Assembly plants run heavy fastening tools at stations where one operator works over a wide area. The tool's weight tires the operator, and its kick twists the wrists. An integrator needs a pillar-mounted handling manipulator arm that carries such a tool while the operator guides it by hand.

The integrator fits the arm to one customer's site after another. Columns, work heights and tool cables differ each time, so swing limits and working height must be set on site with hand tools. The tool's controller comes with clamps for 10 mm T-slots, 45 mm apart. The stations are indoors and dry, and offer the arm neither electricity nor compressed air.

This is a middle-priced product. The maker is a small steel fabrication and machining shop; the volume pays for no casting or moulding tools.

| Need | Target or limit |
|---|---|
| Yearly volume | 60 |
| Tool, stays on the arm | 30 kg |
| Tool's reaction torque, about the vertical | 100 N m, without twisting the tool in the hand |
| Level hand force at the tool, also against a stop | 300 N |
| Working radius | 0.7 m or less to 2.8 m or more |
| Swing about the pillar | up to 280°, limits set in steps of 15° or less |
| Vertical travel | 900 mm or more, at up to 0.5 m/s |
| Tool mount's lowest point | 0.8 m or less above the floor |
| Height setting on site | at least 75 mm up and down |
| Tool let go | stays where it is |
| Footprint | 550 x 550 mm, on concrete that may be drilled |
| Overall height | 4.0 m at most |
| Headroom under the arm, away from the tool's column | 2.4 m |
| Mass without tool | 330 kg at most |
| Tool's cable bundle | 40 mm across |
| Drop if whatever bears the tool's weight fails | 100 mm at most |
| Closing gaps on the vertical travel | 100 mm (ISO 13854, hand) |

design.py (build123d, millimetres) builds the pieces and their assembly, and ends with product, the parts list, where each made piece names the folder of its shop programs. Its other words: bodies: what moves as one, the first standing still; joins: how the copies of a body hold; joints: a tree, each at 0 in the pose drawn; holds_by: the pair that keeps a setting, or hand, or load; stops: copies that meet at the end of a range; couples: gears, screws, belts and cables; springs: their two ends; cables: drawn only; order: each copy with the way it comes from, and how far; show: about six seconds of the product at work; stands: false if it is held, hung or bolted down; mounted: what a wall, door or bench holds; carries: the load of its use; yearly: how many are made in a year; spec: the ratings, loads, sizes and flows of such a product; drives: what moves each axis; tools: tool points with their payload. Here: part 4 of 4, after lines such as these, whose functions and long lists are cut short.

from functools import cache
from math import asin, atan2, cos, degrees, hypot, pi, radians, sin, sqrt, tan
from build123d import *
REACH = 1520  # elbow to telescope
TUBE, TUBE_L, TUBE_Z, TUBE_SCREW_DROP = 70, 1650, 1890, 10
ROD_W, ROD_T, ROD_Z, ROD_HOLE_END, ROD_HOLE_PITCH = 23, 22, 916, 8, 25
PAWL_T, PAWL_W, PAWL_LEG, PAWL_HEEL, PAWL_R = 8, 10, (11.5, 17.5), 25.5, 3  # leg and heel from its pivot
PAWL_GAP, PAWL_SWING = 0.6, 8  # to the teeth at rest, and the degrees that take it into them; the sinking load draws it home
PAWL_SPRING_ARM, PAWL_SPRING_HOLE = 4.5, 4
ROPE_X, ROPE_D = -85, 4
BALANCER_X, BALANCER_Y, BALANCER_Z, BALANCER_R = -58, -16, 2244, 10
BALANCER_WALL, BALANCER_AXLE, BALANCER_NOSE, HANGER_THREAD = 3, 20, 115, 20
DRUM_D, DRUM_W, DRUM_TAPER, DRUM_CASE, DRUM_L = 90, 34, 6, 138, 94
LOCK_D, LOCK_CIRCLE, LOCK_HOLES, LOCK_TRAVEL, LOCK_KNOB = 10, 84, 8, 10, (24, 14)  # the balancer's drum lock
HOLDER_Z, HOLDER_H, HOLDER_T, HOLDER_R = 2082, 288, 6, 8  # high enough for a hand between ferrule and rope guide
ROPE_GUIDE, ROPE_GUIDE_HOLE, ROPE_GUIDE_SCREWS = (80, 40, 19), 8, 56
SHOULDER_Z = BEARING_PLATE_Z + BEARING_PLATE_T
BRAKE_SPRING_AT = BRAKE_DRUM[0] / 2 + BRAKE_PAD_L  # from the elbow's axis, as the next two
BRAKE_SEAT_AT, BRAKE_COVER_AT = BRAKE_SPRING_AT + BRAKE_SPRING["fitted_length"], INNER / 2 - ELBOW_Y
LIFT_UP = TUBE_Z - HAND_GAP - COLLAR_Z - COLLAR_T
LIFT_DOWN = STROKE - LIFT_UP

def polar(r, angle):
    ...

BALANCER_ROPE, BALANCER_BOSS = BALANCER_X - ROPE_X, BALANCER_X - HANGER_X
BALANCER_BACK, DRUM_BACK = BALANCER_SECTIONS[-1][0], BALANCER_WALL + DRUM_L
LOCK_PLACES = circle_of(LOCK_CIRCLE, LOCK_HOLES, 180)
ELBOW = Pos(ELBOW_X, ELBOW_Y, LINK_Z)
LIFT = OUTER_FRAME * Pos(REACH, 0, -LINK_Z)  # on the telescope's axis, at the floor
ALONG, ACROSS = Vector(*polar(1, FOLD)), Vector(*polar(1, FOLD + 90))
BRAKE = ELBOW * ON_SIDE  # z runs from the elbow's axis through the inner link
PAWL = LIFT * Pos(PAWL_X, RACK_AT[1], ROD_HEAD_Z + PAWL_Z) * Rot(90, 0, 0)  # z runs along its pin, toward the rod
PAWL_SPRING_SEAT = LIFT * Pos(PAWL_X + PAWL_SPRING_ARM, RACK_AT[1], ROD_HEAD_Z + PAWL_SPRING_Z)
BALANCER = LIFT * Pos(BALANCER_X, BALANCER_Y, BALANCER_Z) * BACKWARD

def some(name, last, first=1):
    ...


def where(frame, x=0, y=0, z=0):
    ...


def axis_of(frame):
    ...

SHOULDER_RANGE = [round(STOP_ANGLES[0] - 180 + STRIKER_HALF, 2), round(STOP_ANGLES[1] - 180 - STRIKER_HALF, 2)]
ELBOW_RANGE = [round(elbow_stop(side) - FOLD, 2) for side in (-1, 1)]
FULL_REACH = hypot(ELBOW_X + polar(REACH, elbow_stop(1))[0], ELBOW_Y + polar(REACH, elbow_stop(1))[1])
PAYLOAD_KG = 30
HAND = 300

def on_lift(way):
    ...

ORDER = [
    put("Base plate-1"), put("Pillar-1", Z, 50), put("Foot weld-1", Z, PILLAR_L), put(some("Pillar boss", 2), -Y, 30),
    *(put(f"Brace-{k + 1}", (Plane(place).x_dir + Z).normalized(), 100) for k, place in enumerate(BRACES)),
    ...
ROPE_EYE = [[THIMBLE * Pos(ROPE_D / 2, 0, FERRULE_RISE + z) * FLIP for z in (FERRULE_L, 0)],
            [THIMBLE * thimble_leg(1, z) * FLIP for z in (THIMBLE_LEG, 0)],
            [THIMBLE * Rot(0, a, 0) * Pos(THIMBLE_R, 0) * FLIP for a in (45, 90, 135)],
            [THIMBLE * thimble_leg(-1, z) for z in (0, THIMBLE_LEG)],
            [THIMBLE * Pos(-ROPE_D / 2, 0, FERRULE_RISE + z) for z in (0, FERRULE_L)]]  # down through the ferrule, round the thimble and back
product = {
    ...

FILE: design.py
    "joins": [
        # The shaft is preheated to 250 C and welded with heat-treatable CrMo wire, in the hub's bevel and with a fillet of 10 over its spigot.
        # The weldment cools slowly, is quenched and tempered at 600 C, and both welds are tested for cracks before it is ground.
        ["Pillar-1", "Base plate-1", "weld"], ["Head flange-1", "Pillar-1", "weld"],
        *([brace, other, "weld"] for brace in some("Brace", 4) for other in ("Base plate-1", "Pillar-1")),
        *([bead, "Base plate-1", "weld"] for bead in ["Foot weld-1", *some("Toe weld", 8)]),
        *([bead, "Pillar-1", "weld"] for bead in some("Brace weld", 8)), ["Brake sleeve-1", "Inner link-1", "weld"],
        ["Bearing carrier-1", "Bearing plate-1", "weld"], ["Shoulder shaft-1", "Shaft hub-1", "weld"], ["Elbow sleeve-1", "Outer link-1", "weld"],
        ["Striker back-1", "Striker-1", "weld"], *([boss, "Pillar-1", "weld"] for boss in some("Pillar boss", 2)),
        *([sleeve, "Inner link-1", "weld"] for sleeve in some("Fork sleeve", 2)),
        *([sleeve, "Outer link-1", "weld"] for sleeve in some("Cheek sleeve", 6)),
        ["Foot bearing outer ring-1", "Bearing carrier-1", "press"],
        *([pin, "Bearing plate-1", "press"] for pin in some("Head pin", 2)), *([pin, "Tip plate-1", "press"] for pin in some("Clamp pin", 2)),
        *([pin, other, "press"] for pin in some("Rod head pin", 2) for other in ("Rod-1", "Rod head-1")),
        ["Pawl pin-1", "Rod head-1", "press"], *(["Rack pin-1", other, "press"] for other in ("Catch rack-1", "Rack hanger-1")),
        ["Lift buffer-1", "Guide block-1", "glue"], ["Lift buffer-2", "Rod head-1", "glue"],
        ["Hook-1", "Eye bolt-1", "linked"], ["Thimble-1", "Hook-1", "linked"],
        ["Safety lug-1", "Telescope tube-1", "weld"],
        ["Safety link-1", "Safety lug-1", "linked"],  # the second suspension, DIN 15112: it hangs slack in the balancer's eye
        ["Inner duct lid-1", "Inner duct-1", "snap"], ["Outer duct lid-1", "Outer duct-1", "snap"],
    ],
    "joints": [
        {"name": "shoulder", "type": "hinge", "on": "pillar", "moves": "inner link",
         "at": [0, 0, SHOULDER_Z], "axis": [0, 0, 1], "range": SHOULDER_RANGE},
        {"name": "elbow", "type": "hinge", "on": "inner link", "moves": "outer link", "at": where(ELBOW), "axis": [0, 0, 1], "range": ELBOW_RANGE,
         "holds_by": ["Brake pad-1", "Brake drum-1"]},
        # The balancer's spiral spring, between housing and drum, floats the 360 N of rod and tool all along the stroke. If the tool comes off,
        # its snap-back arrest, a centrifugal pawl, stops the drum
        {"name": "lift", "type": "slide", "on": "outer link", "moves": "rod", "at": where(LIFT, z=TUBE_Z),
         "axis": [0, 0, 1], "range": [-LIFT_DOWN, LIFT_UP],
         "holds_by": ["Balancer housing-1", "Balancer drum-1"]},
        {"name": "drum", "type": "hinge", "on": "outer link", "moves": "drum", "at": where(BALANCER), "axis": axis_of(BALANCER)},
        {"name": "drum lock", "type": "slide", "on": "outer link", "moves": "drum lock", "at": where(BALANCER, *LOCK_PLACES[0], BALANCER_BACK),
         "axis": axis_of(BALANCER), "range": [-LOCK_TRAVEL, 0]},
        {"name": "fall catch", "type": "hinge", "on": "rod", "moves": "pawl", "at": where(PAWL), "axis": axis_of(PAWL), "range": [0, PAWL_SWING]},
    ],
    "stops": [
        {"joint": "shoulder", "at": SHOULDER_RANGE[0], "between": ["Striker-1", "Stop-1"]},
        {"joint": "shoulder", "at": SHOULDER_RANGE[1], "between": ["Striker-1", "Stop-2"]},
        {"joint": "elbow", "at": ELBOW_RANGE[0], "between": ["Outer link-1", "Buffer-1"]},
        {"joint": "elbow", "at": ELBOW_RANGE[1], "between": ["Outer link-1", "Buffer-2"]},
        {"joint": "lift", "at": -LIFT_DOWN, "between": ["Rod head-1", "Lift buffer-1"]},
        {"joint": "lift", "at": LIFT_UP, "between": ["Lift buffer-2", "Top stop-1"]},
        {"joint": "fall catch", "at": 0, "between": ["Catch pawl-1", "Rod head-1"]},
        {"joint": "fall catch", "at": PAWL_SWING, "between": ["Catch pawl-1", "Catch rack-1"]},
    ],
    "couples": [
        # The rope turns the balancer's tapered drum, taken at its mean size
        {"follows": "drum", "drive": "lift", "ratio": degrees(2 / (DRUM_D + ROPE_D)), "cable": True, "drum": "Balancer drum-1"},
    ],
    "springs": [{"copy": "Brake spring-1", "from": ["inner link", where(BRAKE, z=BRAKE_SPRING_AT)], "to": ["inner link", where(BRAKE, z=BRAKE_SEAT_AT)]},
                {"copy": "Catch spring-1", "from": ["rod", where(PAWL_SPRING_SEAT)], "to": ["pawl", where(PAWL, PAWL_SPRING_ARM, -PAWL_W / 2)]}],
    # The arm has no supply, motor or sensor of its own; ducts, combs and rings wait for the tool's cable. This is the balancer's steel rope.
    "cables": [{"d": ROPE_D, "finish": "steel", "through": [
        ["drum", where(BALANCER, *polar((DRUM_D + ROPE_D) / 2, 110), BALANCER_ROPE), list(on_lift(Vector(0, *polar(1, -110))))],
        ["outer link", where(BALANCER, -BALANCER_NOSE, -BALANCER_Y, BALANCER_ROPE), [0, 0, -1]],
        ["outer link", where(LIFT, ROPE_X, 0, HOLDER_Z - ROPE_GUIDE[2]), [0, 0, -1]],
        *(["rod", where(place), axis_of(place)] for stretch in ROPE_EYE for place in stretch)]}],
    "order": ORDER,
    "show": [{"move": {"lift": 600}, "seconds": 0.8}, {"move": {"shoulder": -45, "elbow": 90}, "seconds": 1.4},
             {"move": {"lift": -100}, "seconds": 0.8},
             {"move": {"lift": 700}, "seconds": 0.8}, {"move": {"shoulder": 50, "elbow": 20}, "seconds": 1.6},
             {"move": {"shoulder": 0, "elbow": 0, "lift": 0}, "seconds": 1.2}],
    "drives": [],  # the operator moves all three axes; the balancer only takes the weight
    "tools": [{"on": "Rod-1", "at": where(LIFT, z=ROD_Z), "payload_kg": PAYLOAD_KG}],
    "carries": [{"on": ["Rod-1"], "newtons": round(PAYLOAD_KG * 9.81)}],
    # The anchors run on into the slab and draw up against it; they are drawn from the floor up
    "stands": False, "mounted": ["Base plate-1", *some("Anchor", 4)],
    "spec": {"grams": 260000,
             "loads": [{"joint": "shoulder", "newton_metres": round(HAND * FULL_REACH / 1000)},
                       {"joint": "elbow", "newton_metres": round(HAND * REACH / 1000)},
                       *({"on": "Rod-1", "newtons": HAND, "way": list(way), "at": where(LIFT, z=ROD_Z)} for way in (ALONG, ACROSS))]},
}
